We want a mini folding camera quadcopter for our gadget range. It's for teenagers and adults who fly it indoors and watch its picture on their phone. They take it out of a jacket pocket, open the arms by hand, fly, fold it and put it back. Plan on 200,000 a year. Folded, with the propellers still on, it has to fit in 90 x 80 x 40 mm, and it should weigh under 50 g. We'll promise 6 minutes of hover on a charge. It should hold its height by itself, and the arms have to stay put both open and folded.

People will carry spare batteries loose in a pocket with their keys, and swap them in seconds without tools. The battery must charge from the USB lead we already sell: keyed two-pole plug, 1 mm pins at 2.0 mm pitch, shroud 5.8 x 3.6 mm outside. The drone will hit walls and fall off tables, so think of 1 m onto a hard floor, and a broken propeller should be replaceable by hand. If a propeller jams in a curtain, its motor has to be cut before it gets hot. Clip-on guards and the handset are separate jobs.

A contract toy moulder with an electronics line will build it under our name. Their toolroom makes simple open-and-shut moulds, no side slides, and they won't promise to fill broad sections thinner than about 0.75 mm. Assembly is by hand with people who change often, so nothing fiddly to adjust. The drone alone has to leave the factory at $10 or less; above that the shop price doesn't work.

# The design

### What the pocket and the six minutes ask

I plan on 38 g. The pieces as sized come to about 42 g: body with boards 14.7, battery pack 11.6, four arms at 3.8, four propellers at 0.2. I size with 42 g.

- Hover: 0.042 x 9.81 = 0.41 N, or 0.10 N per rotor. Climbing and steering want about twice that.
- Fold joint: thrust runs parallel to an upright pivot and cannot turn it. The motor's reaction torque can.
- Fall from 1 m: 0.41 J, on any corner.
- Jammed propeller: the motor draws its stall current.

### Getting four rotors into the pocket

The rotor axes stand 75.8 mm apart across and 73.8 mm along, with 45 mm propellers.

| Choice | Option | Result |
|---|---|---|
| Arms | fixed | 121 x 119 mm over the blades: too big |
| | hinged to fold up | 20.3 pivot height + 20 arm + 5.9 pod = 46 mm high: too high |
| | all swing forward | front pods pass the nose: 93 mm long: too long |
| | **each flank's pair swings together** | about 80 x 68 x 34 mm |
| Drive | geared, larger propeller | less current, but a pinion, gear and second shaft in every arm |
| | **propeller on the motor shaft** | fewest pieces; still reaches 6 minutes |
| Battery | bare pouch on a lead | open to keys |
| | **slide-in case** | two more mouldings, protected cell |

Each arm is 20 mm from pivot to rotor and folds 115°. The folded shafts on one flank are 14.5 mm apart. Laid parallel at 30° to the body's length, their blades are 7.25 mm apart between centrelines, and the widest chord is 6.3 mm. The motor pods reach the floor and serve as legs.

### Thrust from a 7 mm motor

| Per rotor | Needed | Available |
|---|---|---|
| Hover, 24,000 rpm | 0.41 mN·m | 0.6 rated |
| Full throttle, 32,800 rpm, 0.185 N | 0.8 mN·m | 0.9 peak |

The brushed coreless motor gives 9.55/14,000 = 0.68 mN·m per ampere, so 1.4 A makes 0.95 before friction. That leaves little at full throttle, and a sagging cell will take some thrust away. A 48 mm propeller would give 0.2 N at 30,000 rpm, but is too wide for the pocket. The 45 mm one loads the motor less, so it runs at about 32,800 rpm and gives 0.2 x (32.8/30)² x (45/48)⁴ = 0.185 N. Four rotors give 0.74 N, 1.8 times the weight. Brushless motors would last longer, but four speed controllers don't suit a $10 product.

Hover takes an estimated 2.24 A: 2.1 A with 48 mm propellers, x 48/45. Six minutes use 224 mAh, 75 % of a 300 mAh cell; a 200 mAh cell would be run flat, even with the 2 to 3 g that it saves.

### An arm that stays where it is put

The arm's eye turns on a 3.3 mm post between two cheeks, with 0.1 mm of end play. The pivot screw clamps the upper cheek onto the post, so a hard-driven screw doesn't lock the arm and there is nothing to adjust.

A steel leaf presses its round nose on one flank of a notch in the eye. At 2 N the torque is 2 x 4.85 x sin 36° = 5.7 mN·m toward the stop, against 0.9 from the motor. It also takes up the bearing's play. Turning the arm out of a notch takes an estimated 12 to 15 mN·m. A frontal knock of 0.7 to 0.9 N at a front rotor (17.5 mm lever) therefore folds that arm instead of loading it further.

Two 0.5 mm motor leads run inside the arm and round a sleeve in the eye. Folding winds them on at 2.5 mm radius and takes 2.5 x 2.0 rad = 5 mm from a loop in the body. A slotted post grips them before their solder joints.

### A battery that lives with keys

The cell lies between foam pads in a welded ABS case with 1 mm vents. The latch's tongue stands up to 1.6 mm above the case, enough for a key, so a shield of 0.4 mm FR4 under the lid closes off the cell there. It is glued ahead of the tongue, and a post in the tray props its rear end. The case carries a socket, not pins, and its window clears the charging lead's shroud. Bevelled lower edges match rails in the bay, so it goes in only one way up. A tongue in the lid latches behind the tail wall: 4.0 N/mm x 0.95 mm = 3.8 N to release.

### Height, picture and jams

The flight board is also the ceiling of the battery bay. It carries the inertial sensor, and a barometer under foam below a 1 mm pinhole, where propeller wash disturbs it less. A separate Wi-Fi board in the nose sends the picture from a 0.3 megapixel camera that looks 10° down. Four leads join the boards, and a flex with a service loop joins the camera.

A shunt in the cell's return shows a jam, and the processor cuts the motors within 0.1 s. The coil then warms by 3.3 A x 3.7 V x 0.1 s / (0.43 g x 0.385 J/gK), 7 to 8 K.

### Pieces and how they are made

| Piece | Material | Process and what it asks |
|---|---|---|
| Upper and lower shell | ABS | moulded, 1.1 mm walls; forks split at the seam, so no slides |
| Arm halves, 4 + 4 | ABS | moulded; one pair of shapes fits all corners |
| Nose insert | ABS | moulded along the lens axis, which the tilted face needs |
| Battery tray, lid | ABS | moulded, then ultrasonically welded |
| Propellers, 2 + 2 | PP | moulded, 0.75 mm thick in the middle so that they fill |
| Detent leaf, 4 | 301 spring steel | stamped, bent, tumbled |
| Two boards | FR4 | etched, placed, reflowed |
| Cell shield | FR4 | blanked from 0.4 mm sheet |
| Pads, tape | foam | die cut |

At 200,000 a year moulds pay back easily. ABS fills these walls and welds; PP blades bend before they break. Motors, cell, camera, connectors, switch, lamps and screws are bought.

### Assembly and repair

1. Press each motor into an arm top, lay its leads and snap on the arm bottom.
2. Glue the camera into the nose insert; drop it into the lower shell, then the Wi-Fi board, and plug in the camera's flex.
3. Drop in the leaves, then the open arms.
4. Screw down the flight board and solder the leads.
5. Close the top shell with four pivot screws and two nose screws.
6. Slide in the pack, wired and welded beforehand with the shield glued under its lid, and press on the propellers.

Six screws open it again. Propellers are meant to pull off by hand. The two hands of propeller must go on opposite diagonals, and so must the motors that turn them, which have different lead colours. The line has to check both.

### Check against the brief

| Target | Verdict |
|---|---|
| 90 x 80 x 40 mm folded | met: about 80 x 68 x 34.2 with the blades turned parallel, and 43.6 between the folded shafts + 45 = 88.6 wide at any blade angle, which leaves 1.4 mm for play and moulding error in the folded arms. Crosswise blades leave the 79.7 mm body only 0.3 mm of the 80, so the toolroom must hold that length or the body be shortened. Propellers of 48 mm, left crosswise, would make it 92 wide; the shorter blades cost some hover time and some thrust |
| Under 50 g | met by summed estimate, about 42 g; 4 g above my plan |
| 6 minutes | 224 of 300 mAh on paper; to be tested |
| Arms stay open and folded | met against motor torque, 5.7 to 0.9 mN·m, and folded against the arm's own weight, 0.004 x 9.81 x 20 = 0.8 mN·m; wear and pushes in the pocket to be tested |
| Holds height, picture on phone | provided for; to be tested |
| Battery swap without tools | no tool needed, 3.8 N latch; the connector's grip and the seconds it takes to be tested |
| Safe among keys | 1 mm vents, socket contacts, and a 0.4 mm shield over the cell below the gap of up to 1.6 mm under the raised latch tongue. The case and the belly are deep enough for the shield as well, so that the foam over the cell keeps its room for swelling; to be tested |
| Existing charging lead | 1 mm pins at 2.0 mm pitch agree, and the 5.8 x 3.6 mm shroud enters a 6.2 x 3.8 mm window; its inside, key, polarity and charging current must be checked on the lead itself |
| Jammed motor cut | 7 to 8 K on paper; to be tested |
| 1 m fall, hitting walls | to be tested |
| Propeller changed by hand | press fit, no tool; pull-off force to be tested |
| No slides, broad sections 0.75 mm | no slides: met. Walls are about 1 mm or more (0.9 mm under the sunk marks) and blades 0.75 mm in the middle, but blade edges thin to 0.25 mm, small webs to 0.6 mm and the sleeve in the arm's eye to 0.5 mm; filling to be tested |
| $10 | not costed: parts, moulding and hand work have to be priced before release; served by direct drive, brushed motors, common arms and the small camera |

Trade-offs I accept: nothing holds the blades parallel in the pocket; the centre of mass lies about 2 mm behind the rotors' middle, so the rear motors work harder; and moulded blades this thick cost some efficiency. Still open: full throttle lifts 1.8 times the weight, less than the twice that climbing and steering want. The drone must come down to the planned 38 g, or get motors that give 0.21 N per rotor.

design.py (build123d, millimetres) builds the pieces and their assembly, and ends with product, the parts list, where each made piece names the folder of its shop programs. Its other words: bodies: what moves as one, the first standing still; joins: how the copies of a body hold; joints: a tree, each at 0 in the pose drawn; after: joints that move first; holds_by: the pair that keeps a setting, or hand, or load; flexible: thin and springy; stops: copies that meet at the end of a range; followers: pushed along until they touch; cables: drawn only; order: each copy with the way it comes from, and how far; show: about six seconds of the product at work; comes_out: pulls right out; bends: pressed aside as the other moves; limbs: a latch, tab or flap that bends as part of its piece; yearly: how many are made in a year; spec: the ratings, loads, sizes and flows of such a product; drives: what moves each axis; tools: tool points with their payload; balances: it walks, flies, swims or balances. Part 1 of 2:

FILE: design.py
"""Mini folding camera quadcopter. The nose points to -y, and the craft's left is +x."""
import functools
import math

from build123d import *


WALL, RIB, DEEP_RIB, WEB = 1.1, 1.2, 1.3, 0.8  # ABS; a rib is drafted down to the least wall that fills, and meets a face that shows by a thin web, against sink
THIN_WALL, POD_WALL, THIN_RIB = 1.05, 1, 0.9  # ABS of the arms and the nose
INSIDE_R = 0.4
DRAFT = 1.5
SHUT_DRAFT = 3
SEAM_Z = 20.3
BELLY_Z = 9.1
FLOOR_Z = BELLY_Z + WALL

# Fuselage: half of the plan at the seam, from nose to tail (x, y, corner radius)
PLAN = [(0, -40, 90), (10.7, -39.2, 0), (13.7, -36.2, 20), (15.6, -32.4, 3), (16.1, -8.6, 1.5), (13.3, -4.8, 1),
        (13.3, 1, 0), (13.8, 10, 10), (16.1, 15, 8), (15.5, 22, 0), (13.5, 37.7, 2), (7.2, 39.9, 0)]
# Roof: y, height of the crown, x of the crease, fall of the shoulder
ROOF = [(-41, 28.1, 11.3, 0.42), (-31, 29.7, 9.2, 0.44), (-21, 30.6, 8.4, 0.45), (-11, 30.9, 8.1, 0.41), (-1, 30.9, 8, 0.36),
        (9, 30.5, 7.8, 0.33), (19, 29.7, 7.6, 0.29), (30, 28.4, 7.3, 0.22), (41, 26.7, 7, 0.14)]
CROWN_CAMBER, SHOULDER_HOLLOW, ROOF_HALF, ROOF_TOP = 0.4, 0.25, 18, 32
# The upper flank steps in above a shelf, and further back above a sloping ledge
FLANK = [(13.3, -2.5), (12.5, 7), (12.4, 13), (12.1, 23), (11.4, 41)]
SHELF_Z, LEDGE_Y, LEDGE_Z, LEDGE_FALL_X, LEDGE_FALL_Y, LEDGE_COVE = 23, 7, 30.5, 0.3, 0.04, (0.6, 1.8, 1.8, 0.8)
NOTCH_HALF, NOTCH_Y = 6, 35.3
BUMPER_X, BUMPER_Y, BUMPER_D, BUMPER_H = 12.2, 36.6, 4, 1.2  # the lower rim stands out at the corners of the tail
LIP_Z, LIP_Y, CHIN_Y, CHIN_R = 18.9, -39, -28.9, 4
AIR_SLOT, AIR_SLOTS_X, AIR_SLOTS_Y = (8, 1.4), (-9, -3, 3, 9), (0, 5, 10, 15, 20)
PINHOLE_Y, PINHOLE_D = -5.5, 1
BUTTON_Y, BUTTON_R, BUTTON_NECK, BUTTON_ROOT_Y, BUTTON_ROOT_Z, BUTTON_GAP = 8.4, 3.6, 4.1, 15.6, 29.5, 0.65
SIGN_R, GROOVE_W, GROOVE_DEPTH = 2.4, 0.45, 0.25
VENT_Y, VENT_OVAL, VENT_PITCH, VENT_W, VENT_LENGTHS = 29.2, (6.2, 3.6), 2, 0.8, (2.4, 3.9, 4.5, 3.9, 2.4)
PLUNGER_D, PLUNGER_GAP, SWITCH_TRAVEL = 1.3, 0.2, 0.25

# Folds
PIVOT_X, PIVOT_Y, ARM_ANGLE, ARM_LENGTH = 20.4, 27.2, 29, 20
FOLD = 115
LUG = [(-13, -5.4, 0), (-10.7, -8, 0), (-7.7, -5.4, 3), (2.2, -5.4, 3), (4.9, -3.2, 3), (4.9, 4, 2), (-5.5, 8.6, 0)]  # along and across the open arm
FORK_Z0, FORK_Z1, CHEEK_Z0, CHEEK_Z1, CHEEK_CHAMFER = 18.1, 22.6, 16.7, 24.1, 0.9
PAD_Z, PAD_R, PAD_ROOT, FRONT_BLEND, REAR_BLEND = 24.5, 2.4, (13, 23.2, 29.6), 1.6, 0.6
FRAME_W, FOLD_RELIEF, STOP_Y, STOP_PLAY = 1.1, 1, 31.1, 0.03
FOLD_STOP_U, FOLD_STOP_W, FOLD_STOP_Z = (4.8, 6.5, 7.7), 2.5, 19.4
POST_D, POST_SPIGOT, JOURNAL_PLAY, END_PLAY = 3.3, 0.4, 0.15, 0.05
PIVOT_SCREW, NOSE_SCREW, BOARD_SCREW = (1.7, 6, 3.2, 1.4), (1.4, 10, 2.7, 1.15), (1.4, 5, 2.7, 1.15)  # thread, length, head, height of the head
PIVOT_PILOT, SMALL_PILOT, SCREW_PLAY = 1.35, 1.1, 0.2

# Detent: a leaf lies in a slot at its tail and against a post, and its round nose presses on one flank of a notch in the arm's eye, which keeps the arm on
# its stop and its bore against the pivot's post. It presses with 2 to 2.5 N there and 3.7 N (850 MPa) between the notches; 12 to 15 N mm turn the arm out of either.
LEAF_T, LEAF_H, LEAF_R, LEAF_BENDS, LEAF_LIP, LEAF_NOTCH = 0.3, 2, 1.2, (75, 110), 0.3, 1.25
LEAF_X, LEAF_SEAT_Y, LEAF_POST_Y, LEAF_POST_X, LEAF_SEAT_X, LEAF_TAIL, LEAF_NECK = 14.3, 17.2, 22.3, 12.2, 13.3, 1.6, 0.8
DETENT_LIFT, DETENT_PRELOAD, DETENT_FLANK, DETENT_SPARE = 0.45, 0.5, 36, 0.3
KEEPERS = ((14, LEAF_SEAT_Y + LEAF_NOTCH, WEB), (13.6, LEAF_POST_Y, RIB))  # x, y and width of the top shell's ribs over the leaf

# Arms and pods
SKID_V, SKID_W, SKID_H, SKID_U = 1.9, 0.7, 0.15, (-2.6, 5.8)  # two low ribs on the arm bear on the upper cheek
BEAM_W, BEAM_Z0, BEAM_Z1, BEAM_EDGE, EYE_R = 6, FORK_Z0 + END_PLAY, FORK_Z1 - END_PLAY - SKID_H, 0.25, 3.8
SLEEVE_R, SLEEVE_Z, CHANNEL_R, WINDOW_ANGLE = 2.2, SEAM_Z + 0.5, 2.8, 100  # the leads' way through the eye
POD_R = 9.3 / 2  # the least wall that fills round the motor
POD_DRAFT, CAP_DRAFT, CAP_Z, CAP_HOLE, COLLAR_R, COLLAR_H = 0.5, 0.75, 27.7, 5.2, 5.1, 1
CUP_Z, STEP_D, STEP_Z, FOOT_D = 6.3, 5.4, 3.8, 2.8
DUCT_W, DUCT_REACH = 4.5, 5.3
SLOT_W, SLOT_TOP, SLOT_ANGLE = 1.5, 14.7, 112
GUSSET_V, GUSSET_L, GUSSET_H = 1.7, 1.3, 1.3
STIRRUP_W, STIRRUP_TOP, BARB_Z, BARB_CATCH = 5.6, 23.5, 19.5, 0.3
STIRRUP_LEG, STIRRUP_REACH, STIRRUP_Z0 = 1.15, 5.85, 18.3  # stout enough to fill
ARM_PINS, ARM_PIN_D, ARM_PIN_Z = (6.5, 12), 1.2, 19.3
CRUSH_R, PIN_SQUEEZE, CAN_SQUEEZE, SEAT_PLAY = 0.3, 0.1, 0.1, 0.15
MOTOR_D, MOTOR_L, END_PLATE, SHAFT_D, SHAFT_L, SEAT_L = 7, 16, 0.7, 1, 5.6, 5.5  # 716 coreless motor
MOTOR_Z = CAP_Z - THIN_WALL
LEAD_D, LEAD_U, LEAD_V = 0.5, -0.4, 0.9
CLIP_X, CLIP_Y, CLIP_Z, CLIP_TOP, CLIP_SLOT = 12.5, 14.5, 22.1, 23.6, 0.35

# Propellers: radius, chord seen from above, blade angle
BLADE = [(0.6, 2.6, 36), (2.8, 3.7, 33), (5.6, 5, 28), (8.4, 5.9, 23), (11.3, 6.3, 19.5), (14.1, 6.1, 17), (16.9, 5.5, 15),
         (19.7, 4.3, 13), (21.6, 2.7, 12), (22.5, 0.9, 12)]  # folded, they stay within 90 mm at any angle
BLADE_Z = 32
BLADE_CAMBER, BLADE_STATIONS = 0.065, (-1, -0.8, -0.4, 0, 0.4, 0.8, 1)  # of the chord, so that the underside is hollow, and of the half chord
BLADE_EDGE, BLADE_T = 0.25, 0.75  # the least wall that fills
HUB_D, HUB_VENT, HUB_Z0, HUB_Z1 = 3.3, 0.7, 28.2, 34.2

# Nose
LENS_Y, LENS_Z, LENS_TILT, BARREL_R, RING_R, RING_W, FUNNEL_R, FUNNEL_STEPS, FACE_T = -36.4, 15.5, 10, 5.6, 4.2, 0.7, 2.9, 3, 1.3
WING_X, WING_DROP, NOSE_DEPTH, GRILLE_TOP = 8.9, 1.9, 5.8, 2.4
GRILLE_X, GRILLE_W = (5.9, 7.5), 0.5  # bars stout enough to fill
NOSE_BOSS_X, NOSE_BOSS_Y, NOSE_BOSS_D, NOSE_BOSS_Z = 11.4, -34.6, 4.8, 13
NOSE_SEAT_Z, BOSS_D, FIT = 14.3, 3, 0.1
CAMERA_W, CAMERA_T, CAMERA_LENS_D, CAMERA_LENS_L = 6.5, 3, 4.6, 0.7

# Boards
BOARD_T, BOARD_HALF, BOARD_Y0, BOARD_Y1, BOARD_Z, BOARD_R = 0.8, 10.8, -17, 21, SEAM_Z, 1.5  # the flight board is also the ceiling of the pack's bay
BOARD_SCREWS, EAR_X, EAR_Y = ((7.8, -14.2), (12, 18.6)), 13.9, 15.7
BOARD_TOP = BOARD_Z + BOARD_T
WIFI_HALF, WIFI_Y0, WIFI_Y1, WIFI_Z, WIFI_RIBS = 13, -29.6, -16.2, 16.7, (-6, 0, 6)
WIFI_TOP, WIFI_Y = WIFI_Z + BOARD_T, (WIFI_Y0 + WIFI_Y1) / 2
TAPE, BARO_FOAM, CELL_PAD = (14, 9, 1), (6, 4, 3), (14, 33, 1)
BARO_Y = -4.8
SWITCH_W, SWITCH_BODY, SWITCH_H, SWITCH_STEM = 4.5, 3, 5, 2.4
LAMP_X, LAMP_LEG, LAMP_PITCH, LAMP_STANDOFF = 6.2, 0.5, 2.54, 0.2  # 3 mm LED
MOTOR_PAD_X, FRONT_PADS_Y, REAR_PADS_Y = 9.2, (-5.2, -2.9), (7.1, 4.8)  # plus and minus
LINK_PADS_X, LINK_PAD_Y, WIFI_PADS_X, WIFI_PAD_Y = (-4.5, -2.7, 2.7, 4.5), -15.8, (-11.4, -9.6, -7.8, -6), -17.5
RADIO_PAD, WIFI_AERIAL_PAD, FLEX_MOUTH_Y, FLEX_Z, FLEX_LOOP_Z = (-8.8, 19.4), (11.4, -28.1), -23.3, WIFI_TOP + 0.5, 23

# Battery pack
PACK_W, PACK_Y0, PACK_Y1, PACK_Z0, PACK_Z1, PACK_PLAY = 20, -12, 38.4, 10.3, 20.1, 0.2
TRAY_WALL, PACK_KEY = 1.05, 1.3  # the tray's lower edges are bevelled and the bay's corners filled, so that the pack goes in one way up
LID_Z, TRAY_FLOOR = PACK_Z1 - WALL, PACK_Z0 + TRAY_WALL
CELL, CELL_HEAD, CELL_Y0, CELL_LEAD_D = (17, 35, 6.5), (16, 3, 6.1), -5.9, 0.9  # 651735 pouch; its head, with tabs and protection board, lies to the rear
CELL_Y1 = CELL_Y0 + CELL[1] + CELL_HEAD[1]
END_PAD, END_PAD_Z, END_GAP = (13, 4.5, 1), 14.3, 0.7
CELL_SHIELD = (12.8, 21.2, 0.4)  # closes off the cell below the latch's tongue, so that no key reaches it
PACK_SLOTS, PACK_SLOT, PACK_SLOT_PITCH, PACK_SLOT_Y = 7, (12, 1), 5, 12.5  # too narrow for a key or a pen, and between the belly's slots
GRIP_W, GRIP_Y, GRIP_PITCH, GRIP_NOTCH = 10, 35, 2.2, (14, 30.5, 3)  # ribs under the pack, in a notch of the belly: width, front, radius
TAB_W, TAB_T, TAB_Y, TAB_Z, TAB_HUMP = 9.6, 1.1, 35.9, 25.9, (5.2, 0.5)
LATCH_ROOT_Y, LATCH_T, LATCH_GAP, LATCH_CATCH, LATCH_PLAY, LATCH_RAMP, LATCH_SWING = 22, 1.3, 1, 0.7, 0.3, 2.8, 5.5  # it lets go at 3.8 N
# Battery connector, 1 mm pins at 2.0 pitch: the socket's nose has two bevelled edges, as has the shroud of the header and of the charging lead
POLE_PITCH, POLE_D, POLE_L, SOCKET_NOSE, SOCKET_KEY, SHROUD = 2, 1, 2.6, (4.6, 2.4, 2.9), 0.8, (5.8, 3.6)
SOCKET_FLANGE, SOCKET_COLLAR, SOCKET_TAIL, HEADER = (8, 4.4, 1.2), 0.4, 1.6, (6, 1.6, 5)
POLE_Z, SOCKET_Y = LID_Z - SHROUD[1] / 2 - FIT, PACK_Y0 + TRAY_WALL
HEADER_Y = SOCKET_Y - SOCKET_COLLAR - SOCKET_NOSE[2] - FIT - HEADER[1] / 2
BAY_HALF = PACK_W / 2 + PACK_PLAY
BOARD_RIBS_Y, RAIL_H, MOUTH_Y = (-3, 9), 2.5, 35
GUIDE_X, GUIDE_Y, PACK_LEAD_IN = NOTCH_HALF + WALL / 2, 28, (1.4, 0.5)  # two ribs under the roof keep the pack level until its bevelled nose is under the flight board

CORNERS = {"front left": (1, -1), "front right": (-1, -1), "rear left": (1, 1), "rear right": (-1, 1)}
BLADE_ANGLES = {"front left": 64, "front right": 138, "rear left": 135, "rear right": 57}
CLOCKWISE = ("front left", "rear right")
BASE = (Align.CENTER, Align.CENTER, Align.MIN)
HANG = (Align.CENTER, Align.CENTER, Align.MAX)


def level(z):
    return Plane.XY.offset(z)


def tan(degrees):
    return math.tan(math.radians(degrees))


def polar(radius, degrees):
    return radius * math.cos(math.radians(degrees)), radius * math.sin(math.radians(degrees))


def at_pivot(u, v, angle=ARM_ANGLE):
    """A point given along and across the rear left arm, in the plan of the fuselage."""
    (a, b), (c, d) = polar(u, angle), polar(v, angle + 90)
    return PIVOT_X + a + c, PIVOT_Y + b + d


def latch_z(y):
    """The underside of the latch's tongue. It rises from its root, so that pressed down it lies level with the lid, clear of the cell."""
    return LID_Z + (y - LATCH_ROOT_Y) * tan(LATCH_SWING)


LATCH_GATE_Z = latch_z(NOTCH_Y) + LATCH_T + 0.15
NOSE_R = LEAF_R + LEAF_T
NOSE_SEAT = EYE_R + NOSE_R - DETENT_LIFT  # from the pivot to the centre of the leaf's nose, in a notch
NOTCH_ANGLE = 180 - FOLD / 2
LENS = Plane((0, LENS_Y, LENS_Z), x_dir=(1, 0, 0), z_dir=(0, *polar(1, 180 + LENS_TILT)))


def rounded(corners, z=0, inset=0):
    """A face on the level z through anticlockwise corners (x, y, radius), drawn in by inset."""
    points = []
    for before, (x, y, r), after in zip(corners[-1:] + corners, corners, corners[1:] + corners[:1]):
        a, b = Vector(x - before[0], y - before[1]).normalized(), Vector(after[0] - x, after[1] - y).normalized()
        inward = Vector(-a.Y - b.Y, a.X + b.X) / (1 + a.dot(b))
        points.append((Vector(x, y) + inward * inset, r and r - math.copysign(inset, a.cross(b).Z)))
    with BuildSketch(level(z)) as face:
        Polygon(*[p for p, _ in points], align=None)
        for point, radius in points:
            if radius > 0.3:
                fillet(face.vertices().sort_by_distance(point)[0], radius)
    return face.sketch


def drafted(sketch, z, taper):
    """A level sketch drawn out to the height z, with sides that lean in by taper."""
    start = sketch.faces()[0].center().Z
    with BuildPart() as prism:
        extrude(sketch, abs(z - start), dir=(0, 0, z - start))
        if taper:
            draft(prism.faces() - prism.faces().filter_by(Plane.XY), Plane((0, 0, start), z_dir=(0, 0, z - start)), taper)
    return prism.part


def block(x0, x1, y0, y1, z0, z1, taper=0):
    """A box drawn at z0, which narrows by taper toward z1."""
    with BuildSketch(level(z0)) as plan:
        with Locations(((x0 + x1) / 2, (y0 + y1) / 2)):
            Rectangle(abs(x1 - x0), abs(y1 - y0))
    return drafted(plan.sketch, z1, taper)


def pin(x, y, d, z0, z1, taper=0):
    """A round pin of diameter d at z0, which narrows by taper toward z1."""
    with BuildSketch(level(z0)) as plan:
        with Locations((x, y)):
            Circle(d / 2)
    return drafted(plan.sketch, z1, taper)


def ribbed_bore(x, d, squeeze, ribs, z0, z1):
    """A bore that clears a shaft of diameter d, with ribs that the shaft crushes, and a lead-in at z0."""
    with BuildPart() as bore:
        with BuildSketch(level(z0)) as section:
            with Locations((x, 0)):
                Circle((d + squeeze) / 2)
                with PolarLocations((d - squeeze) / 2 + CRUSH_R, ribs, 180 / ribs):
                    Circle(CRUSH_R, mode=Mode.SUBTRACT)
        extrude(section.sketch, z1 - z0)
        add(pin(x, 0, d + 0.3, z0, z0 + math.copysign(0.5, z1 - z0), 30))
    return bore.part


def eased(room, end):
    """A room with its floor's edges (end 0) or its ceiling's (end -1) rounded, for the melt."""
    with BuildPart() as part:
        add(room)
        fillet(part.edges().group_by(Axis.Z)[end], INSIDE_R)
    return part.part


def both(shape):
    return [shape, shape.mirror(Plane.YZ)]


def four(shape):
    return both(shape) + both(shape.mirror(Plane.XZ))


def seam_plan(inset=0, z=SEAM_Z):
    return rounded(PLAN + [(-x, y, r) for x, y, r in PLAN[:0:-1]], z, inset)


@functools.cache
def roof(depth=0):
    """All that lies under the crown and the two hollow shoulders, or depth below them."""
    with BuildPart() as part:
        for y, top, crease, fall in ROOF:
            top -= 1.05 * depth
            ridge = top - CROWN_CAMBER
            eave = ridge - fall * (ROOF_HALF - crease)
            with BuildSketch(Plane.XZ.offset(-y)):
                with BuildLine():
                    ThreePointArc((-crease, ridge), (0, top), (crease, ridge))
                    for s in (1, -1):
                        ThreePointArc((s * crease, ridge), (s * (crease + ROOF_HALF) / 2, (ridge + eave) / 2 - SHOULDER_HOLLOW), (s * ROOF_HALF, eave))
                    Polyline((ROOF_HALF, eave), (ROOF_HALF, BELLY_Z), (-ROOF_HALF, BELLY_Z), (-ROOF_HALF, eave))
                make_face()
        loft()
    return part.part


def ledge_cove():
    """The blend between the left ledge and the flank above it."""
    with BuildPart() as cove:
        for (x, y), size in zip(FLANK[1:], LEDGE_COVE):
            z = LEDGE_Z - LEDGE_FALL_X * x - LEDGE_FALL_Y * y
            with BuildSketch(Plane.XZ.offset(-y - 0.3)):
                with BuildLine():
                    arc = ThreePointArc((x, z + size), (x + 0.4 * size, z + 0.2 * size), (x + size + 0.2, z - LEDGE_FALL_X * size - 0.1))
                    Polyline(arc @ 1, (x, z - 1), arc @ 0)
                make_face()
        loft(ruled=True)
    return cove.part


def flank_scoop(inset):
    """What is taken from the left flank above the shelf and the ledge."""
    line = [(x - inset, y + inset * (y == LEDGE_Y), 0) for x, y in FLANK]
    with BuildPart() as ledge:
        add(block(0, ROOF_HALF + 4, LEDGE_Y + inset - 0.2, 45, SEAM_Z, ROOF_TOP, SHUT_DRAFT))
        split(bisect_by=Plane((0, 0, LEDGE_Z - 1.05 * inset), z_dir=(LEDGE_FALL_X, LEDGE_FALL_Y, 1)), keep=Keep.BOTTOM)
    with BuildPart() as scoop:
        add(drafted(rounded([(ROOF_HALF, line[0][1], 0), (ROOF_HALF, line[-1][1], 0), *line[::-1]], ROOF_TOP), SHELF_Z - inset, DRAFT))
        add(ledge.part, mode=Mode.SUBTRACT)
        if not inset:
            add(ledge_cove(), mode=Mode.SUBTRACT)
    return scoop.part


@functools.cache
def top_hull(inset=0):
    """The fuselage above the seam as one solid; with an inset, the room in it."""
    with BuildPart() as hull:
        add(drafted(seam_plan(inset), ROOF_TOP, DRAFT))
        add(both(flank_scoop(inset)), mode=Mode.SUBTRACT)
        spread = (ROOF_TOP - SEAM_Z) * tan(DRAFT) + inset
        add(block(-NOTCH_HALF - spread, NOTCH_HALF + spread, NOTCH_Y - spread, 45, ROOF_TOP, SEAM_Z, DRAFT), mode=Mode.SUBTRACT)
        add(roof(inset), mode=Mode.INTERSECT)
    return hull.part


@functools.cache
def lower_hull(inset=0):
    """The fuselage below the seam as one solid; with an inset, the room in it."""
    slant = inset * tan(22.5)
    with BuildPart() as hull:
        add(drafted(seam_plan(inset), BELLY_Z - 1, DRAFT))
        with BuildSketch(Plane.YZ):
            Polygon((CHIN_Y + slant, BELLY_Z + inset), (45, BELLY_Z + inset), (45, SHELF_Z), (-45, SHELF_Z), (-45, LIP_Z + inset), (LIP_Y + slant, LIP_Z + inset), align=None)
            fillet(vertices().sort_by_distance((CHIN_Y, BELLY_Z, 0))[0], CHIN_R - inset)
        extrude(amount=ROOF_HALF, both=True, mode=Mode.INTERSECT)
        add(block(-WING_X - inset, WING_X + inset, -45, LENS_Y - 0.2 + inset, BELLY_Z, LIP_Z + inset), mode=Mode.SUBTRACT)
    return hull.part


def lug_prism(z):
    """The outline of the rear left lug, drafted from the seam to z."""
    return drafted(rounded([(*at_pivot(u, v), r) for u, v, r in LUG], SEAM_Z), z, SHUT_DRAFT)


def fork_room(z0, z1, relief, taper=0):
    """The room that the arm sweeps, between the stop wall and the root frame; it opens into the fuselage for the leads."""
    side, frame, swing = BEAM_W / 2 + STOP_PLAY, LUG[0][1] + FRAME_W, math.radians(FOLD)
    back = side + relief
    reach = (frame + back * math.cos(swing)) / -math.sin(swing)
    stop = (STOP_Y - at_pivot(0, side)[1]) / math.sin(math.radians(ARM_ANGLE))
    root = at_pivot(-7.9, frame)
    corners = [(12, root[1]), root, at_pivot(reach, -back, ARM_ANGLE - FOLD), at_pivot(12, -back, ARM_ANGLE - FOLD), at_pivot(9, -9),
               at_pivot(9, side), at_pivot(stop, side), (12, STOP_Y)]
    return drafted(rounded([(x, y, 0) for x, y in corners], z0), z1, taper)


def upper_lug():
    with BuildPart() as lug:
        add(lug_prism(CHEEK_Z1 - CHEEK_CHAMFER))
        add(drafted(lug.faces().sort_by(Axis.Z)[-1], CHEEK_Z1, 45))
        with BuildSketch(level(CHEEK_Z1)):
            with BuildLine():
                rear, front = at_pivot(PAD_R, 0, 90), at_pivot(PAD_R, 0, -78)
                Polyline(rear, (PAD_ROOT[0], PAD_ROOT[2]), PAD_ROOT[:2], front)
                ThreePointArc(front, at_pivot(PAD_R, 0, 0), rear)
            make_face()
        extrude(amount=PAD_Z - CHEEK_Z1, taper=15)
    return lug.part


def lug_blend(start, end, radius):
    """The cove between a left lug and the flank, which runs from start to end."""
    (x0, y0), (x1, y1) = start, end
    lean, brow = (CHEEK_Z1 - SEAM_Z) * tan(DRAFT) + 0.1, CHEEK_Z1 - CHEEK_CHAMFER
    lug = drafted(rounded([(*at_pivot(u, v), 0) for u, v, r in LUG[:1] + LUG[3:]], brow, (brow - SEAM_Z) * tan(SHUT_DRAFT)), CHEEK_Z1 + radius + 0.2, 45)
    with BuildPart() as cove:
        with BuildSketch(Plane((x0 - lean, y0, CHEEK_Z1), x_dir=(y1 - y0, x0 - x1, 0), z_dir=(x0 - x1, y0 - y1, 0))):
            Polygon((-0.5, -0.5), (radius, -0.5), (radius, 0.1), (0, radius + 0.1), (-0.5, radius + 0.1), align=None)
            with Locations((radius, radius - 0.02)):
                Circle(radius, mode=Mode.SUBTRACT)
        extrude(amount=y0 - y1)
        add(lug if y0 > 0 else lug.mirror(Plane.XZ), mode=Mode.INTERSECT)
    return cove.part


def latch_gate():
    """The gap in the tail through which the latch's tongue passes; the barb catches behind its upper edge."""
    half = TAB_W / 2 + 0.3
    return block(-half, half, NOTCH_Y - WALL - 0.5, NOTCH_Y + 0.5, SEAM_Z, LATCH_GATE_Z)


def button_slot():
    with BuildPart() as slot:
        with BuildSketch(level(ROOF_TOP)):
            for grow, mode in ((BUTTON_GAP, Mode.ADD), (0, Mode.SUBTRACT)):
                with Locations((0, BUTTON_Y)):
                    Circle(BUTTON_R + grow, mode=mode)
                    Rectangle(BUTTON_NECK + 2 * grow, BUTTON_ROOT_Y - BUTTON_Y, align=(Align.CENTER, Align.MIN), mode=mode)
        extrude(amount=SHELF_Z - ROOF_TOP)
    return slot.part


def roof_grooves():
    """The sunk power sign and the oval round the vent."""
    with BuildPart() as grooves:
        with BuildSketch(level(ROOF_TOP)):
            with Locations((0, BUTTON_Y)):
                Circle(SIGN_R + GROOVE_W / 2)
                Circle(SIGN_R - GROOVE_W / 2, mode=Mode.SUBTRACT)
                with Locations((0, -SIGN_R)):
                    Rectangle(1.7 * SIGN_R, SIGN_R, mode=Mode.SUBTRACT)
                with Locations((0, -SIGN_R / 2)):
                    Rectangle(GROOVE_W, SIGN_R)
            with Locations((0, VENT_Y)):
                Ellipse(*(r + GROOVE_W / 2 for r in VENT_OVAL))
                Ellipse(*(r - GROOVE_W / 2 for r in VENT_OVAL), mode=Mode.SUBTRACT)
        extrude(amount=SHELF_Z - ROOF_TOP)
        add(roof(GROOVE_DEPTH), mode=Mode.SUBTRACT)
    return grooves.part


@functools.cache
def make_top_shell():
    with BuildPart() as inside:  # nose bosses, each webbed to a peg that holds down the nose insert, the plunger, the keepers over the leaves, and the pack's guides
        add(both(pin(NOSE_BOSS_X, NOSE_BOSS_Y, BOSS_D + 0.2, ROOF_TOP, SEAM_Z, 0.5)))
        add(both(block(WING_X - THIN_WALL / 2, NOSE_BOSS_X - 1, NOSE_BOSS_Y - WEB / 2, NOSE_BOSS_Y + WEB / 2, ROOF_TOP, SEAM_Z, 0.5)))
        add(both(pin(WING_X - THIN_WALL / 2, NOSE_BOSS_Y, DEEP_RIB + 0.1, ROOF_TOP, SEAM_Z, 0.5)))
        add(pin(0, BUTTON_Y, PLUNGER_D + 0.2, ROOF_TOP, BOARD_TOP + SWITCH_H + PLUNGER_GAP, 1))
        for x, y, width in KEEPERS:
            add(four(block(x - 0.1, ROOF_HALF, y - width / 2, y + width / 2, ROOF_TOP, SEAM_Z, 0.5)))
        add(both(block(GUIDE_X - RIB / 2, GUIDE_X + RIB / 2, GUIDE_Y, NOTCH_Y, ROOF_TOP, SEAM_Z, 0.5)))
        add(top_hull(WALL / 2), mode=Mode.INTERSECT)
    with BuildPart() as shell:
        add(top_hull())
        add(four(upper_lug()))
        add(both(lug_blend(PLAN[3][:2], PLAN[4][:2], FRONT_BLEND)))
        add(both(lug_blend(PLAN[9][:2], PLAN[10][:2], REAR_BLEND)))
        add(top_hull(WALL), mode=Mode.SUBTRACT)
        add(four(fork_room(SEAM_Z, FORK_Z1, FOLD_RELIEF, 0.5)), mode=Mode.SUBTRACT)
        add(button_slot(), mode=Mode.SUBTRACT)
        add(latch_gate(), mode=Mode.SUBTRACT)
        with BuildSketch(level(ROOF_TOP)):
            with Locations((0, PINHOLE_Y)):
                Circle(PINHOLE_D / 2)
            for k, length in enumerate(VENT_LENGTHS):
                with Locations(((k - 2) * VENT_PITCH, VENT_Y)):
                    SlotOverall(length, VENT_W, rotation=90)
        extrude(amount=SHELF_Z - ROOF_TOP, mode=Mode.SUBTRACT)
        add(roof_grooves(), mode=Mode.SUBTRACT)
        add(inside.part)
        add(four(pin(PIVOT_X, PIVOT_Y, PIVOT_SCREW[0] + SCREW_PLAY, FORK_Z1, ROOF_TOP)), mode=Mode.SUBTRACT)
        add(four(pin(PIVOT_X, PIVOT_Y, POST_D + FIT, FORK_Z1, FORK_Z1 + POST_SPIGOT)), mode=Mode.SUBTRACT)
        add(both(pin(NOSE_BOSS_X, NOSE_BOSS_Y, SMALL_PILOT + 0.04, SEAM_Z, ROOF_TOP, 0.5) & roof(WALL)), mode=Mode.SUBTRACT)
    return shell.part


def nose_outline(grow, top):
    """The barrel and the two grille wings, seen along the lens axis."""
    with BuildSketch() as outline:
        Circle(BARREL_R + grow)
        with Locations((0, -WING_DROP - grow)):
            Rectangle(2 * (WING_X + grow), top + WING_DROP + grow, align=(Align.CENTER, Align.MIN))
    return outline.sketch


def nose_cradle():
    """The seat of the nose insert in the chin."""
    with BuildPart() as cradle:
        extrude(LENS.offset(FIT) * nose_outline(FIT / 2, 10), -NOSE_DEPTH - 2 * FIT)
        add(block(-WING_X - FIT / 2, WING_X + FIT / 2, LENS_Y + 2, LENS_Y + NOSE_DEPTH + 0.4, LENS_Z, SEAM_Z + 1))
    return cradle.part


def bay_mouth():
    return block(-BAY_HALF - 0.1, BAY_HALF + 0.1, MOUTH_Y, 45, SEAM_Z, FLOOR_Z, 0.5)


def pack_rail():
    """Guides the pack from the mouth on; the bevel at its foot stops a pack that is upside down."""
    key = PACK_KEY - 0.15
    with BuildPart() as rail:
        with BuildSketch(Plane.XZ.offset(-BOARD_RIBS_Y[1])):
            Polygon((BAY_HALF - key, FLOOR_Z), (BAY_HALF + THIN_WALL, FLOOR_Z), (BAY_HALF + THIN_WALL - 0.02, FLOOR_Z + RAIL_H), (BAY_HALF + 0.02, FLOOR_Z + RAIL_H),
                    (BAY_HALF, FLOOR_Z + key), align=None)
        extrude(amount=BOARD_RIBS_Y[1] - PACK_Y1 + 0.3)
    return rail.part


def bumper():
    with BuildPart() as rim:
        add(pin(BUMPER_X, BUMPER_Y, BUMPER_D, SEAM_Z, SEAM_Z - BUMPER_H, SHUT_DRAFT))
        fillet(rim.edges().group_by(Axis.Z)[0], BUMPER_H / 2)
    return rim.part


def lower_lug():
    """The lower cheek, with the lower halves of the root frame and the stop wall."""
    with BuildPart() as lug:
        add(lug_prism(CHEEK_Z0 + CHEEK_CHAMFER - 0.1))
        add(drafted(lug.faces().sort_by(Axis.Z)[0], CHEEK_Z0, 45))
    return lug.part


def fold_stop():
    """The block on the lower cheek that the folded arm lies against."""
    (near, far, heel), side = FOLD_STOP_U, BEAM_W / 2 + STOP_PLAY
    corners = [(near, -side - FOLD_STOP_W), (heel, -side - FOLD_STOP_W), (far, -side), (near, -side)]
    return drafted(rounded([(*at_pivot(u, v, ARM_ANGLE - FOLD), 0) for u, v in corners], FORK_Z0), FOLD_STOP_Z, 0)


def leaf_seat():
    """Two ribs: one has the slot for the leaf's neck, and the other ends in the post that the leaf bends over."""
    root, back, neck = FLOOR_Z - 0.2, LEAF_X - LEAF_T / 2, FORK_Z0 + (LEAF_H - LEAF_NECK) / 2
    with BuildPart() as seat:
        add(block(LEAF_SEAT_X - 0.1, ROOF_HALF, LEAF_SEAT_Y - DEEP_RIB / 2, LEAF_SEAT_Y + DEEP_RIB / 2, root, neck + LEAF_NECK, 0.5))
        add(block(back - FIT, back + LEAF_T, LEAF_SEAT_Y - RIB, LEAF_SEAT_Y + RIB, neck, SEAM_Z), mode=Mode.SUBTRACT)
        add(block(LEAF_POST_X - 0.1, ROOF_HALF, LEAF_POST_Y - DEEP_RIB / 2, LEAF_POST_Y + DEEP_RIB / 2, root, SEAM_Z, 0.5))
        add(block(back, ROOF_HALF, LEAF_POST_Y - WALL, LEAF_POST_Y + WALL, FORK_Z0, SEAM_Z), mode=Mode.SUBTRACT)
    return seat.part


def flank_rib(x0, x1, y):
    """A post on the floor, tied to the left flank by a web."""
    with BuildPart() as rib:
        add(block(x0, x1, y - DEEP_RIB / 2, y + DEEP_RIB / 2, FLOOR_Z - 0.2, SEAM_Z, 0.5))
        add(block(x1 - 0.5, ROOF_HALF, y - WEB / 2, y + WEB / 2, FLOOR_Z - 0.2, SEAM_Z, 0.5))
    return rib.part


def lead_clip():
    """A slotted post that pinches one motor's two leads, so that folding doesn't pull at their solder."""
    half = CLIP_SLOT / 2 + WALL
    with BuildPart() as clip:
        with BuildSketch(Plane.XZ.offset(-CLIP_Y)):
            with Locations((CLIP_X, SEAM_Z)):
                Rectangle(2 * half, CLIP_TOP - SEAM_Z, align=(Align.CENTER, Align.MIN))
            with Locations((CLIP_X, CLIP_Z)):
                Rectangle(CLIP_SLOT, CLIP_TOP - CLIP_Z, align=(Align.CENTER, Align.MIN), mode=Mode.SUBTRACT)
            chamfer(vertices().group_by(Axis.Y)[-1], 0.3)
        extrude(amount=WALL / 2, both=True)
    return clip.part


@functools.cache
def make_lower_shell():
    root, (front_x, front_y) = FLOOR_Z - 0.2, BOARD_SCREWS[0]
    with BuildPart() as ribs:
        for y in BOARD_RIBS_Y:  # guides of the pack, and bed of the flight board
            add(both(flank_rib(BAY_HALF - 0.05, BAY_HALF + RIB, y)))
        add(four(flank_rib(CLIP_X - WALL - CLIP_SLOT, CLIP_X + WALL + CLIP_SLOT, CLIP_Y)))
        add(both(block(BOARD_SCREWS[1][0] - 0.5, LEAF_X - 0.6, LEAF_SEAT_Y - DEEP_RIB / 2, LEAF_SEAT_Y + DEEP_RIB / 2, root, FORK_Z0, 0.5)))  # ties the board's rear boss to the leaf's seat
        for x in WIFI_RIBS:  # bed of the Wi-Fi board's tape
            add(block(x - RIB / 2, x + RIB / 2, WIFI_Y - TAPE[1] / 2, WIFI_Y + TAPE[1] / 2, root, WIFI_Z - TAPE[2], 0.5))
        add(block(-front_x, front_x, front_y - RIB / 2, front_y + RIB / 2, root, BOARD_Z - HEADER[2] - FIT, 0.5))
        add(both(block(front_x - RIB / 2, front_x + RIB / 2, front_y, PACK_Y0, root, LID_Z - 4, 0.5)))  # stops of the pack
        add(both(block(WING_X - 0.7, ROOF_HALF, WIFI_Y0 - 0.45, WIFI_Y0 - 0.45 + RIB, root, WIFI_Z, 0.5)))  # behind the nose insert, under the Wi-Fi board
        add(lower_hull(WALL / 2), mode=Mode.INTERSECT)
    with BuildPart() as shell:
        add(lower_hull())
        add(four(lower_lug()))
        add(both(bumper()))
        add(lower_hull(WALL), mode=Mode.SUBTRACT)
        add(ribs.part)
        add(nose_cradle(), mode=Mode.SUBTRACT)
        add(both(pin(NOSE_BOSS_X, NOSE_BOSS_Y, NOSE_BOSS_D, LIP_Z - 3, NOSE_BOSS_Z, 0.5)))
        add(both(pin(NOSE_BOSS_X, NOSE_BOSS_Y, NOSE_BOSS_D, LIP_Z - 3, SEAM_Z, 0.5)))
        add(both(pin(NOSE_BOSS_X, NOSE_BOSS_Y, NOSE_SCREW[2] + SCREW_PLAY, NOSE_BOSS_Z, NOSE_SEAT_Z)), mode=Mode.SUBTRACT)
        add(both(pin(NOSE_BOSS_X, NOSE_BOSS_Y, NOSE_SCREW[0] + SCREW_PLAY + 0.1, SEAM_Z, NOSE_SEAT_Z, 0.5)), mode=Mode.SUBTRACT)
        add(bay_mouth(), mode=Mode.SUBTRACT)
        add(both(pack_rail()))
        with BuildSketch(level(BELLY_Z)):  # air for the Wi-Fi board and the cell
            with Locations([(x, WIFI_Y + 1) for x in AIR_SLOTS_X]):
                SlotOverall(*AIR_SLOT, rotation=90)
            with Locations([(0, y) for y in AIR_SLOTS_Y]):
                SlotOverall(1.5 * AIR_SLOT[0], AIR_SLOT[1])
            with Locations((0, GRIP_NOTCH[1])):  # for the finger that draws the pack
                RectangleRounded(GRIP_NOTCH[0], 15, GRIP_NOTCH[2], align=(Align.CENTER, Align.MIN))
        extrude(amount=WALL, mode=Mode.SUBTRACT)
        add(four(fork_room(FORK_Z0, SEAM_Z, 0)), mode=Mode.SUBTRACT)
        add(four(fork_room(FOLD_STOP_Z, SEAM_Z, FOLD_RELIEF)), mode=Mode.SUBTRACT)
        add(four(fold_stop()))
        add([rib & lower_hull(WALL / 2) for seat in four(leaf_seat()) for rib in seat.solids()])
        add(four(pin(PIVOT_X, PIVOT_Y, POST_D, FORK_Z0, FORK_Z1 + POST_SPIGOT - 0.3, 0.5)))
        add(four(pin(PIVOT_X, PIVOT_Y, POST_D - 0.08, FORK_Z1 + POST_SPIGOT - 0.3, FORK_Z1 + POST_SPIGOT, 30)))
        add(four(pin(PIVOT_X, PIVOT_Y, PIVOT_PILOT + 0.04, FORK_Z1 + POST_SPIGOT, CHEEK_Z0 + WALL, 0.5)), mode=Mode.SUBTRACT)
        for y in BOARD_RIBS_Y:  # stubs that locate the flight board and the top shell
            add(both(block(BOARD_HALF + 0.2, PLAN[5][0] - WALL - FIT, y - WEB / 2 + 0.1, y + WEB / 2 - 0.1, SEAM_Z, SEAM_Z + 0.4)))
        add(four(lead_clip()))
        for x, y in BOARD_SCREWS:
            add(both(pin(x, y, BOSS_D + 0.2, root, BOARD_Z, 0.5)))
            add(both(pin(x, y, SMALL_PILOT + 0.04, BOARD_Z, BOARD_Z - 6, 0.5)), mode=Mode.SUBTRACT)
    return shell.part


def leaf_runs():
    """The leaf's straight from its tail to the first bend, and the flat between its two bends."""
    r, bend = LEAF_R + LEAF_T / 2, math.radians(LEAF_BENDS[0])
    x, y = at_pivot(NOSE_SEAT - DETENT_PRELOAD, 0, ARM_ANGLE + NOTCH_ANGLE)
    flat = (x - LEAF_X - r + 2 * r * math.cos(bend)) / math.sin(bend)
    return y - 2 * r * math.sin(bend) - flat * math.cos(bend) - LEAF_SEAT_Y + LEAF_TAIL, flat


@functools.cache
def make_detent_leaf():
    """As it is formed, so that its nose stands into the eye by the preload. It runs along x from its neck, and is the same either way up."""
    (straight, flat), r = leaf_runs(), LEAF_R + LEAF_T / 2
    with BuildPart() as leaf:
        with BuildSketch(level(-LEAF_H / 2)):
            with BuildLine():
                blade = Line((-LEAF_TAIL, 0), (straight - LEAF_TAIL, 0))
                knee = JernArc(blade @ 1, blade % 1, r, -LEAF_BENDS[0])
                flank = PolarLine(knee @ 1, flat, direction=knee % 1)
                nose = JernArc(flank @ 1, flank % 1, r, LEAF_BENDS[1])
                PolarLine(nose @ 1, LEAF_LIP, direction=nose % 1)
            trace(line_width=LEAF_T)
        extrude(amount=LEAF_H)
        with BuildSketch(Plane.XZ):
            with GridLocations(0, LEAF_H + LEAF_NECK, 1, 2):
                RectangleRounded(LEAF_NOTCH, LEAF_H, LEAF_T / 2)
        extrude(amount=LEAF_T, both=True, mode=Mode.SUBTRACT)
    return leaf.part


def nose_room():
    return drafted(level(-NOSE_DEPTH) * nose_outline(-THIN_WALL, 8), -FACE_T, 0.5)


def camera_pocket():
    half = CAMERA_W / 2 + FIT
    return block(-half, half, -half, half, -NOSE_DEPTH, -FACE_T, 0.6)


def nose_crop():
    """All that lies above the seam, in the frame of the nose insert."""
    return LENS.to_local_coords(block(-20, 20, -60, -10, SEAM_Z - 0.05, 45))


def grille():
    return [slot for x in GRILLE_X for slot in both(block(x - GRILLE_W / 2, x + GRILLE_W / 2, -WING_DROP - 1, GRILLE_TOP, -FACE_T - 0.3, 1))]


@functools.cache
def make_nose_insert():
    """Built with the lens axis along z, and its face on z = 0."""
    with BuildPart() as insert:
        add(drafted(level(-NOSE_DEPTH) * nose_outline(0, 8), 0, 0.5))
        add(nose_room(), mode=Mode.SUBTRACT)
        with BuildSketch(level(-FACE_T)):  # pocket of the camera
            Rectangle(CAMERA_W + 2 * (FIT + WALL), CAMERA_W + 2 * (FIT + WALL))
            add(nose_outline(-THIN_WALL / 2, 8), mode=Mode.INTERSECT)
        extrude(amount=-1.5)
        add(camera_pocket(), mode=Mode.SUBTRACT)
        add(nose_crop(), mode=Mode.SUBTRACT)
        add(grille(), mode=Mode.SUBTRACT)
        with BuildSketch():
            Circle(RING_R)
            Circle(RING_R - RING_W, mode=Mode.SUBTRACT)
        extrude(amount=-0.4, mode=Mode.SUBTRACT)
        for k in range(FUNNEL_STEPS):
            Cylinder(FUNNEL_R - k * (FUNNEL_R - CAMERA_LENS_D / 2) / FUNNEL_STEPS, (k + 1) * (FACE_T - CAMERA_LENS_L) / FUNNEL_STEPS, align=HANG, mode=Mode.SUBTRACT)
        Cylinder((CAMERA_LENS_D + FIT) / 2, FACE_T, align=HANG, mode=Mode.SUBTRACT)
    return insert.part


def beam_plan():
    with BuildSketch(level(SEAM_Z)) as plan:
        Circle(EYE_R)
        Rectangle(ARM_LENGTH - 2.5, BEAM_W, align=(Align.MIN, Align.CENTER))
    return plan.sketch


def beam(z):
    """Half of the beam and its eye, from the seam to z."""
    with BuildPart() as half:
        add(drafted(beam_plan(), z, 1))
        chamfer(half.edges().group_by(Axis.Z)[-1 if z > SEAM_Z else 0], BEAM_EDGE)
    return half.part


def beam_room(start, z):
    half = BEAM_W / 2 - THIN_WALL
    return block(start, ARM_LENGTH - 2.5 - POD_WALL, -half, half, SEAM_Z, z)


def pod_plan(inset=0):
    """The motor's tube, with the duct of its leads on the inner side."""
    with BuildSketch(level(SEAM_Z)) as plan:
        with Locations((ARM_LENGTH - DUCT_REACH + inset, 0)):
            RectangleRounded(DUCT_REACH, DUCT_W - 2 * inset, 0.3 if inset else 0.7, align=(Align.MIN, Align.CENTER))
        with Locations((ARM_LENGTH, 0)):
            Circle(POD_R - inset)
        if not inset:
            fillet(plan.vertices().group_by(Axis.X)[2], 0.5)
    return plan.sketch


@functools.cache
def arm_top_room():
    with BuildPart() as room:
        add(beam_room(0, BEAM_Z1 - THIN_WALL))
        add(pin(0, 0, 2 * CHANNEL_R, SEAM_Z, BEAM_Z1 - THIN_WALL))
        fillet(room.edges().filter_by(Axis.Z).group_by(Axis.X)[-2], 1.5)
        add(drafted(pod_plan(POD_WALL), MOTOR_Z, CAP_DRAFT))
    return room.part


def lead_window():
    """Opens the back of the eye between two round wall ends. The leads cross the rim at 120 degrees when the arm is open and at 235 when it is folded."""
    with BuildPart() as window:
        with BuildSketch(level(SEAM_Z)):
            Polygon((0, 0), polar(6, WINDOW_ANGLE), polar(9, 180), polar(6, -WINDOW_ANGLE), align=None)
            with Locations([polar((EYE_R + CHANNEL_R) / 2, s * WINDOW_ANGLE) for s in (1, -1)]):
                Circle((EYE_R - CHANNEL_R) / 2 - 0.03, mode=Mode.SUBTRACT)
        extrude(amount=BEAM_Z1 - THIN_WALL - SEAM_Z)
    return window.part


@functools.cache
def make_arm_top():
    """The upper half of the beam with the motor's cap; the pivot is the z axis."""
    with BuildPart() as arm:
        add(drafted(pod_plan(), CAP_Z, CAP_DRAFT))
        fillet(arm.edges().group_by(Axis.Z)[-1], 0.35)
        add(beam(BEAM_Z1))
        for v in (SKID_V, -SKID_V):
            add(block(*SKID_U, v - SKID_W / 2, v + SKID_W / 2, BEAM_Z1, BEAM_Z1 + SKID_H, 30))
        add(pin(ARM_LENGTH, 0, 2 * COLLAR_R, SEAM_Z, SEAM_Z + COLLAR_H - 0.3))
        add(pin(ARM_LENGTH, 0, 2 * COLLAR_R, SEAM_Z + COLLAR_H - 0.3, SEAM_Z + COLLAR_H, 45))
        with BuildSketch(level(SEAM_Z)):  # the collar is open between the stirrup's legs
            with Locations((ARM_LENGTH + POD_R, 0)):
                Rectangle(3, STIRRUP_W - 2 * STIRRUP_LEG)
            with Locations((ARM_LENGTH, 0)):
                Circle(POD_R + FIT / 2, mode=Mode.SUBTRACT)
        extrude(amount=COLLAR_H, mode=Mode.SUBTRACT)
        duct = ARM_LENGTH - DUCT_REACH
        for v in (GUSSET_V, -GUSSET_V):
            with BuildSketch(Plane.XZ.offset(v)):
                Polygon((duct - GUSSET_L, BEAM_Z1), (duct + 0.8, BEAM_Z1), (duct + 0.8, BEAM_Z1 + GUSSET_H), (duct, BEAM_Z1 + GUSSET_H), align=None)
            extrude(amount=THIN_RIB / 2, both=True)
        near, far = ARM_LENGTH + POD_R - 0.35, ARM_LENGTH + STIRRUP_REACH
        slope = Plane((far, 0, SEAM_Z + 0.5), z_dir=(STIRRUP_TOP - SEAM_Z - 0.5, 0, far - near + 0.1))
        for s in (1, -1):  # legs of the stirrup
            sides = s * (STIRRUP_W / 2 - STIRRUP_LEG), s * STIRRUP_W / 2
            add(block(near + 0.1, far, *sides, STIRRUP_Z0, SEAM_Z))
            add(split(block(near - 1, far, *sides, SEAM_Z, STIRRUP_TOP, 1), slope, Keep.BOTTOM, Mode.PRIVATE))
        inner = ARM_LENGTH + POD_R + FIT
        with BuildSketch(Plane.XZ):  # its bar, with a lead-in for the barb
            Polygon((inner + BARB_CATCH, STIRRUP_Z0), (far, STIRRUP_Z0), (far, BARB_Z), (inner, BARB_Z), (inner, STIRRUP_Z0 + 0.55), align=None)
        extrude(amount=STIRRUP_W / 2, both=True)
        add(arm_top_room(), mode=Mode.SUBTRACT)
        for k in range(6):  # ribs that the motor's can crushes, each with a lead-in
            x, y = polar((MOTOR_D - CAN_SQUEEZE) / 2 + CRUSH_R, 30 + 60 * k)
            add(pin(ARM_LENGTH + x, y, 2 * CRUSH_R, MOTOR_Z, MOTOR_Z - SEAT_L))
            add(pin(ARM_LENGTH + x, y, 2 * CRUSH_R, MOTOR_Z - SEAT_L, MOTOR_Z - SEAT_L - 0.6, 22))
        add(lead_window(), mode=Mode.SUBTRACT)
        add(pin(ARM_LENGTH, 0, CAP_HOLE, MOTOR_Z, CAP_Z), mode=Mode.SUBTRACT)
        add(pin(0, 0, 2 * SLEEVE_R, SLEEVE_Z, BEAM_Z1 - THIN_WALL))  # keeps the leads off the post
        add(pin(0, 0, POST_D + JOURNAL_PLAY - 0.04, SEAM_Z, FORK_Z1), mode=Mode.SUBTRACT)
        for u in ARM_PINS:
            add(pin(u, 0, ARM_PIN_D, BEAM_Z1 - THIN_WALL, ARM_PIN_Z + 0.2))
            add(pin(u, 0, ARM_PIN_D, ARM_PIN_Z + 0.2, ARM_PIN_Z, 30))
    return arm.part


@functools.cache
def arm_bottom_room():
    with BuildPart() as room:
        add(eased(beam_room(POST_D / 2 + WALL + FIT, BEAM_Z0 + THIN_WALL), 0))
        add(drafted(pod_plan(POD_WALL), CUP_Z + THIN_WALL, POD_DRAFT))
        add(eased(pin(ARM_LENGTH, 0, STEP_D - 2 * POD_WALL, CUP_Z + THIN_WALL, STEP_Z + THIN_WALL, 2), 0))
    return room.part


def foot():
    with BuildPart() as peg:
        add(pin(0, 0, STEP_D, CUP_Z, STEP_Z, 2))
        fillet(peg.edges().group_by(Axis.Z)[0], 0.6)
        add(pin(0, 0, FOOT_D, STEP_Z, 0, 1))
        fillet(peg.edges().group_by(Axis.Z)[0], 1)
    return peg.part

def pod_slots():
    with BuildPart() as slots:
        with BuildSketch(Plane.YZ.offset(POD_R - POD_WALL - 0.4)):
            with Locations((0, SLOT_TOP)):
                Trapezoid(SLOT_W + 0.2, SLOT_TOP - STEP_Z, 89.3, align=(Align.CENTER, Align.MAX))
            fillet(vertices().group_by(Axis.Y)[-1], 0.5)
        extrude(amount=2)
    return [Pos(ARM_LENGTH, 0) * Rot(Z=angle) * slots.part for angle in (0, SLOT_ANGLE, -SLOT_ANGLE)]


def detent_notch():
    """On +x. With the arm on its stop, the leaf's nose bears on the flank at +y and is clear of the other; a cone below leads it in when the arm is fitted."""
    (x, y), floor, rim = polar(NOSE_R, 180 - DETENT_FLANK), NOSE_SEAT - NOSE_R - 0.2, EYE_R + 0.5
    flank = [(r, y + (r - NOSE_SEAT - x) / tan(DETENT_FLANK)) for r in (rim, floor)]
    with BuildPart() as notch:
        with BuildSketch(level(BEAM_Z0)):
            Polygon(*flank, *[(r, -v - 2 * DETENT_SPARE) for r, v in flank[::-1]], align=None)
        extrude(amount=SEAM_Z - BEAM_Z0)
        add(pin(NOSE_SEAT, 0, 2 * (NOSE_R + DETENT_PRELOAD), BEAM_Z0, BEAM_Z0 + 0.8, 38))
    return notch.part


@functools.cache
def make_arm_bottom():
    """The lower half of the beam with the motor's cup and the foot; the pivot is the z axis."""
    seat = MOTOR_Z - MOTOR_L - END_PLATE - SEAT_PLAY
    with BuildPart() as arm:
        add(drafted(pod_plan(), CUP_Z, POD_DRAFT))
        fillet(arm.edges().group_by(Axis.Z)[0], 0.4)
        add(Pos(ARM_LENGTH, 0) * foot())
        add(beam(BEAM_Z0))
        add(block(ARM_LENGTH + POD_R - 0.7, ARM_LENGTH + POD_R + FIT + BARB_CATCH, STIRRUP_LEG - STIRRUP_W / 2 + 0.3, STIRRUP_W / 2 - STIRRUP_LEG - 0.3, BARB_Z + FIT, SEAM_Z))
        add(arm_bottom_room(), mode=Mode.SUBTRACT)
        for angle in (SLOT_ANGLE / 2, -SLOT_ANGLE / 2, 90 + SLOT_ANGLE / 2 - 5, -90 - SLOT_ANGLE / 2 + 5):  # seat of the end plate
            add(Pos(ARM_LENGTH, 0) * Rot(Z=angle) * block(2.4, POD_R - 0.6, -THIN_WALL / 2, THIN_WALL / 2, CUP_Z + THIN_WALL, seat))
        add(pod_slots(), mode=Mode.SUBTRACT)
        for u in ARM_PINS:
            add(block(u - ARM_PIN_D / 2 - WALL, u + ARM_PIN_D / 2 + WALL, POD_WALL - BEAM_W / 2, BEAM_W / 2 - POD_WALL, BEAM_Z0 + THIN_WALL, SEAM_Z))
            add(ribbed_bore(u, ARM_PIN_D, PIN_SQUEEZE, 4, SEAM_Z, BEAM_Z0 + THIN_WALL), mode=Mode.SUBTRACT)
        add(pin(0, 0, 2 * SLEEVE_R, SEAM_Z, SLEEVE_Z - FIT / 2))  # the sleeve's lower half
        add(pin(0, 0, POST_D + JOURNAL_PLAY, BEAM_Z0, SLEEVE_Z), mode=Mode.SUBTRACT)
        add(pin(0, 0, POST_D + JOURNAL_PLAY + 0.5, BEAM_Z0, BEAM_Z0 + 0.3, 45), mode=Mode.SUBTRACT)
        notch = detent_notch().rotate(Axis.Z, NOTCH_ANGLE)
        add([notch, notch.mirror(Plane.XZ)], mode=Mode.SUBTRACT)
    return arm.part


@functools.cache
def make_propeller_b():
    """Turns anticlockwise, seen from above; the blades' middle is z = 0."""
    with BuildPart() as blade:
        for radius, chord, angle in BLADE:
            line = []
            for k in BLADE_STATIONS:
                thickness = BLADE_EDGE + (BLADE_T - BLADE_EDGE) * min(1, chord / 2.5) * (1 - k ** 4)
                slant = math.hypot(1, tan(angle) - 4 * BLADE_CAMBER * k)
                line.append((k * chord / 2, k * chord / 2 * tan(angle) + BLADE_CAMBER * chord * (1 - k * k), slant * thickness / 2))
            with BuildSketch(Plane.YZ.offset(radius)):
                with BuildLine():
                    back = Spline([(y, z + half) for y, z, half in line])
                    face = Spline([(y, z - half) for y, z, half in line])
                    Line(back @ 0, face @ 0)
                    Line(back @ 1, face @ 1)
                make_face()
        loft()
    low, high = HUB_Z0 - BLADE_Z, HUB_Z1 - BLADE_Z
    with BuildPart() as propeller:
        with BuildSketch(Plane.XZ):
            Polygon((HUB_VENT / 2, low), (HUB_D / 2 - 0.15, low), (HUB_D / 2, -1.4), (HUB_D / 2, 1.4),
                    (HUB_D / 2, high - 0.3), (HUB_D / 2 - 0.3, high), (HUB_VENT / 2, high), align=None)
        revolve(axis=Axis.Z)
        add(ribbed_bore(0, SHAFT_D, PIN_SQUEEZE, 4, low, MOTOR_Z + SHAFT_L - BLADE_Z), mode=Mode.SUBTRACT)  # its floor sets the height on the shaft
        add([blade.part, blade.part.rotate(Axis.Z, 180)])
    return propeller.part


@functools.cache
def make_propeller_a():
    """Turns clockwise, seen from above."""
    with BuildPart() as propeller:
        add(make_propeller_b())
        mirror(about=Plane.XZ, mode=Mode.REPLACE)
    return propeller.part


def pack_plan(inset=0):
    half = PACK_W / 2
    return rounded([(-half, PACK_Y0, 1.5), (half, PACK_Y0, 1.5), (half, PACK_Y1, 1.5), (-half, PACK_Y1, 1.5)], LID_Z, inset)


def tray_hull(inset=0):
    half, low = PACK_W / 2 - PACK_KEY - inset * tan(22.5), PACK_Z0 + inset
    with BuildPart() as hull:
        add(drafted(pack_plan(inset), low, 0.5))
        chamfer(hull.edges().group_by(Axis.Z)[0], 0.3)
        with BuildSketch(Plane.XZ):
            Polygon((-half + 1, low - 1), (half - 1, low - 1), (half + 10, low + 10), (-half - 10, low + 10), align=None)
        extrude(amount=2 * PACK_Y1, both=True, mode=Mode.INTERSECT)
    return hull.part


def tray_window():
    """For the socket's nose, and the shroud that goes over it."""
    half = SHROUD[0] / 2 + PACK_PLAY
    return block(-half, half, PACK_Y0 - 1, SOCKET_Y + 0.1, LID_Z - SHROUD[1] - 2 * FIT, LID_Z)


@functools.cache
def make_battery_tray():
    root, front, rear, under_leads = TRAY_FLOOR - 0.2, CELL_Y0 - END_GAP, CELL_Y1 + END_GAP, POLE_Z - POLE_D / 2 - FIT
    with BuildPart() as ribs:
        add(block(-PACK_W / 2, PACK_W / 2, front - RIB, front + 0.03, root, LID_Z - CELL_LEAD_D - 0.2, 0.5))  # the cell lies between two walls, padded at both ends
        add(block(-PACK_W / 2, PACK_W / 2, rear - 0.03, rear + RIB, root, under_leads, 0.5))
        add(block(-1.5, 1.5, rear - 0.03, rear + RIB, root, LID_Z - CELL_SHIELD[2] - FIT, 0.5))  # props the cell's shield, between the leads
        add(both(block(SOCKET_FLANGE[0] / 2 - RIB + 0.2, SOCKET_FLANGE[0] / 2 + 0.2, PACK_Y0, front - 0.2, root, under_leads, 0.5)))  # under and behind the socket's flange
        add(block(-PACK_W / 2, PACK_W / 2, PACK_Y0, SOCKET_Y + SOCKET_FLANGE[2] + FIT / 2, LID_Z - FIT / 2 - SOCKET_FLANGE[1], LID_Z), mode=Mode.SUBTRACT)
        add(tray_hull(TRAY_WALL / 2), mode=Mode.INTERSECT)
    with BuildPart() as tray:
        add(tray_hull())
        add(tray_hull(TRAY_WALL), mode=Mode.SUBTRACT)
        add(ribs.part)
        add(tray_window(), mode=Mode.SUBTRACT)
        with BuildSketch(level(PACK_Z0)):
            with Locations((0, PACK_SLOT_Y)):
                with GridLocations(0, PACK_SLOT_PITCH, 1, PACK_SLOTS):
                    SlotOverall(*PACK_SLOT)
        extrude(amount=TRAY_WALL, mode=Mode.SUBTRACT)
        with BuildSketch(level(PACK_Z0)):
            with Locations((0, GRIP_Y)):
                with GridLocations(0, GRIP_PITCH, 1, 3):
                    SlotOverall(GRIP_W, WALL)
        extrude(amount=BELLY_Z - PACK_Z0)
    return tray.part


def latch_underside():
    """The wedge between the lid's underside and the raised tongue."""
    with BuildPart() as wedge:
        with BuildSketch(Plane.YZ):
            Polygon((LATCH_ROOT_Y, LID_Z), (PACK_Y1, LID_Z), (PACK_Y1, latch_z(PACK_Y1)), align=None)
        extrude(amount=TAB_W / 2, both=True)
    return wedge.part
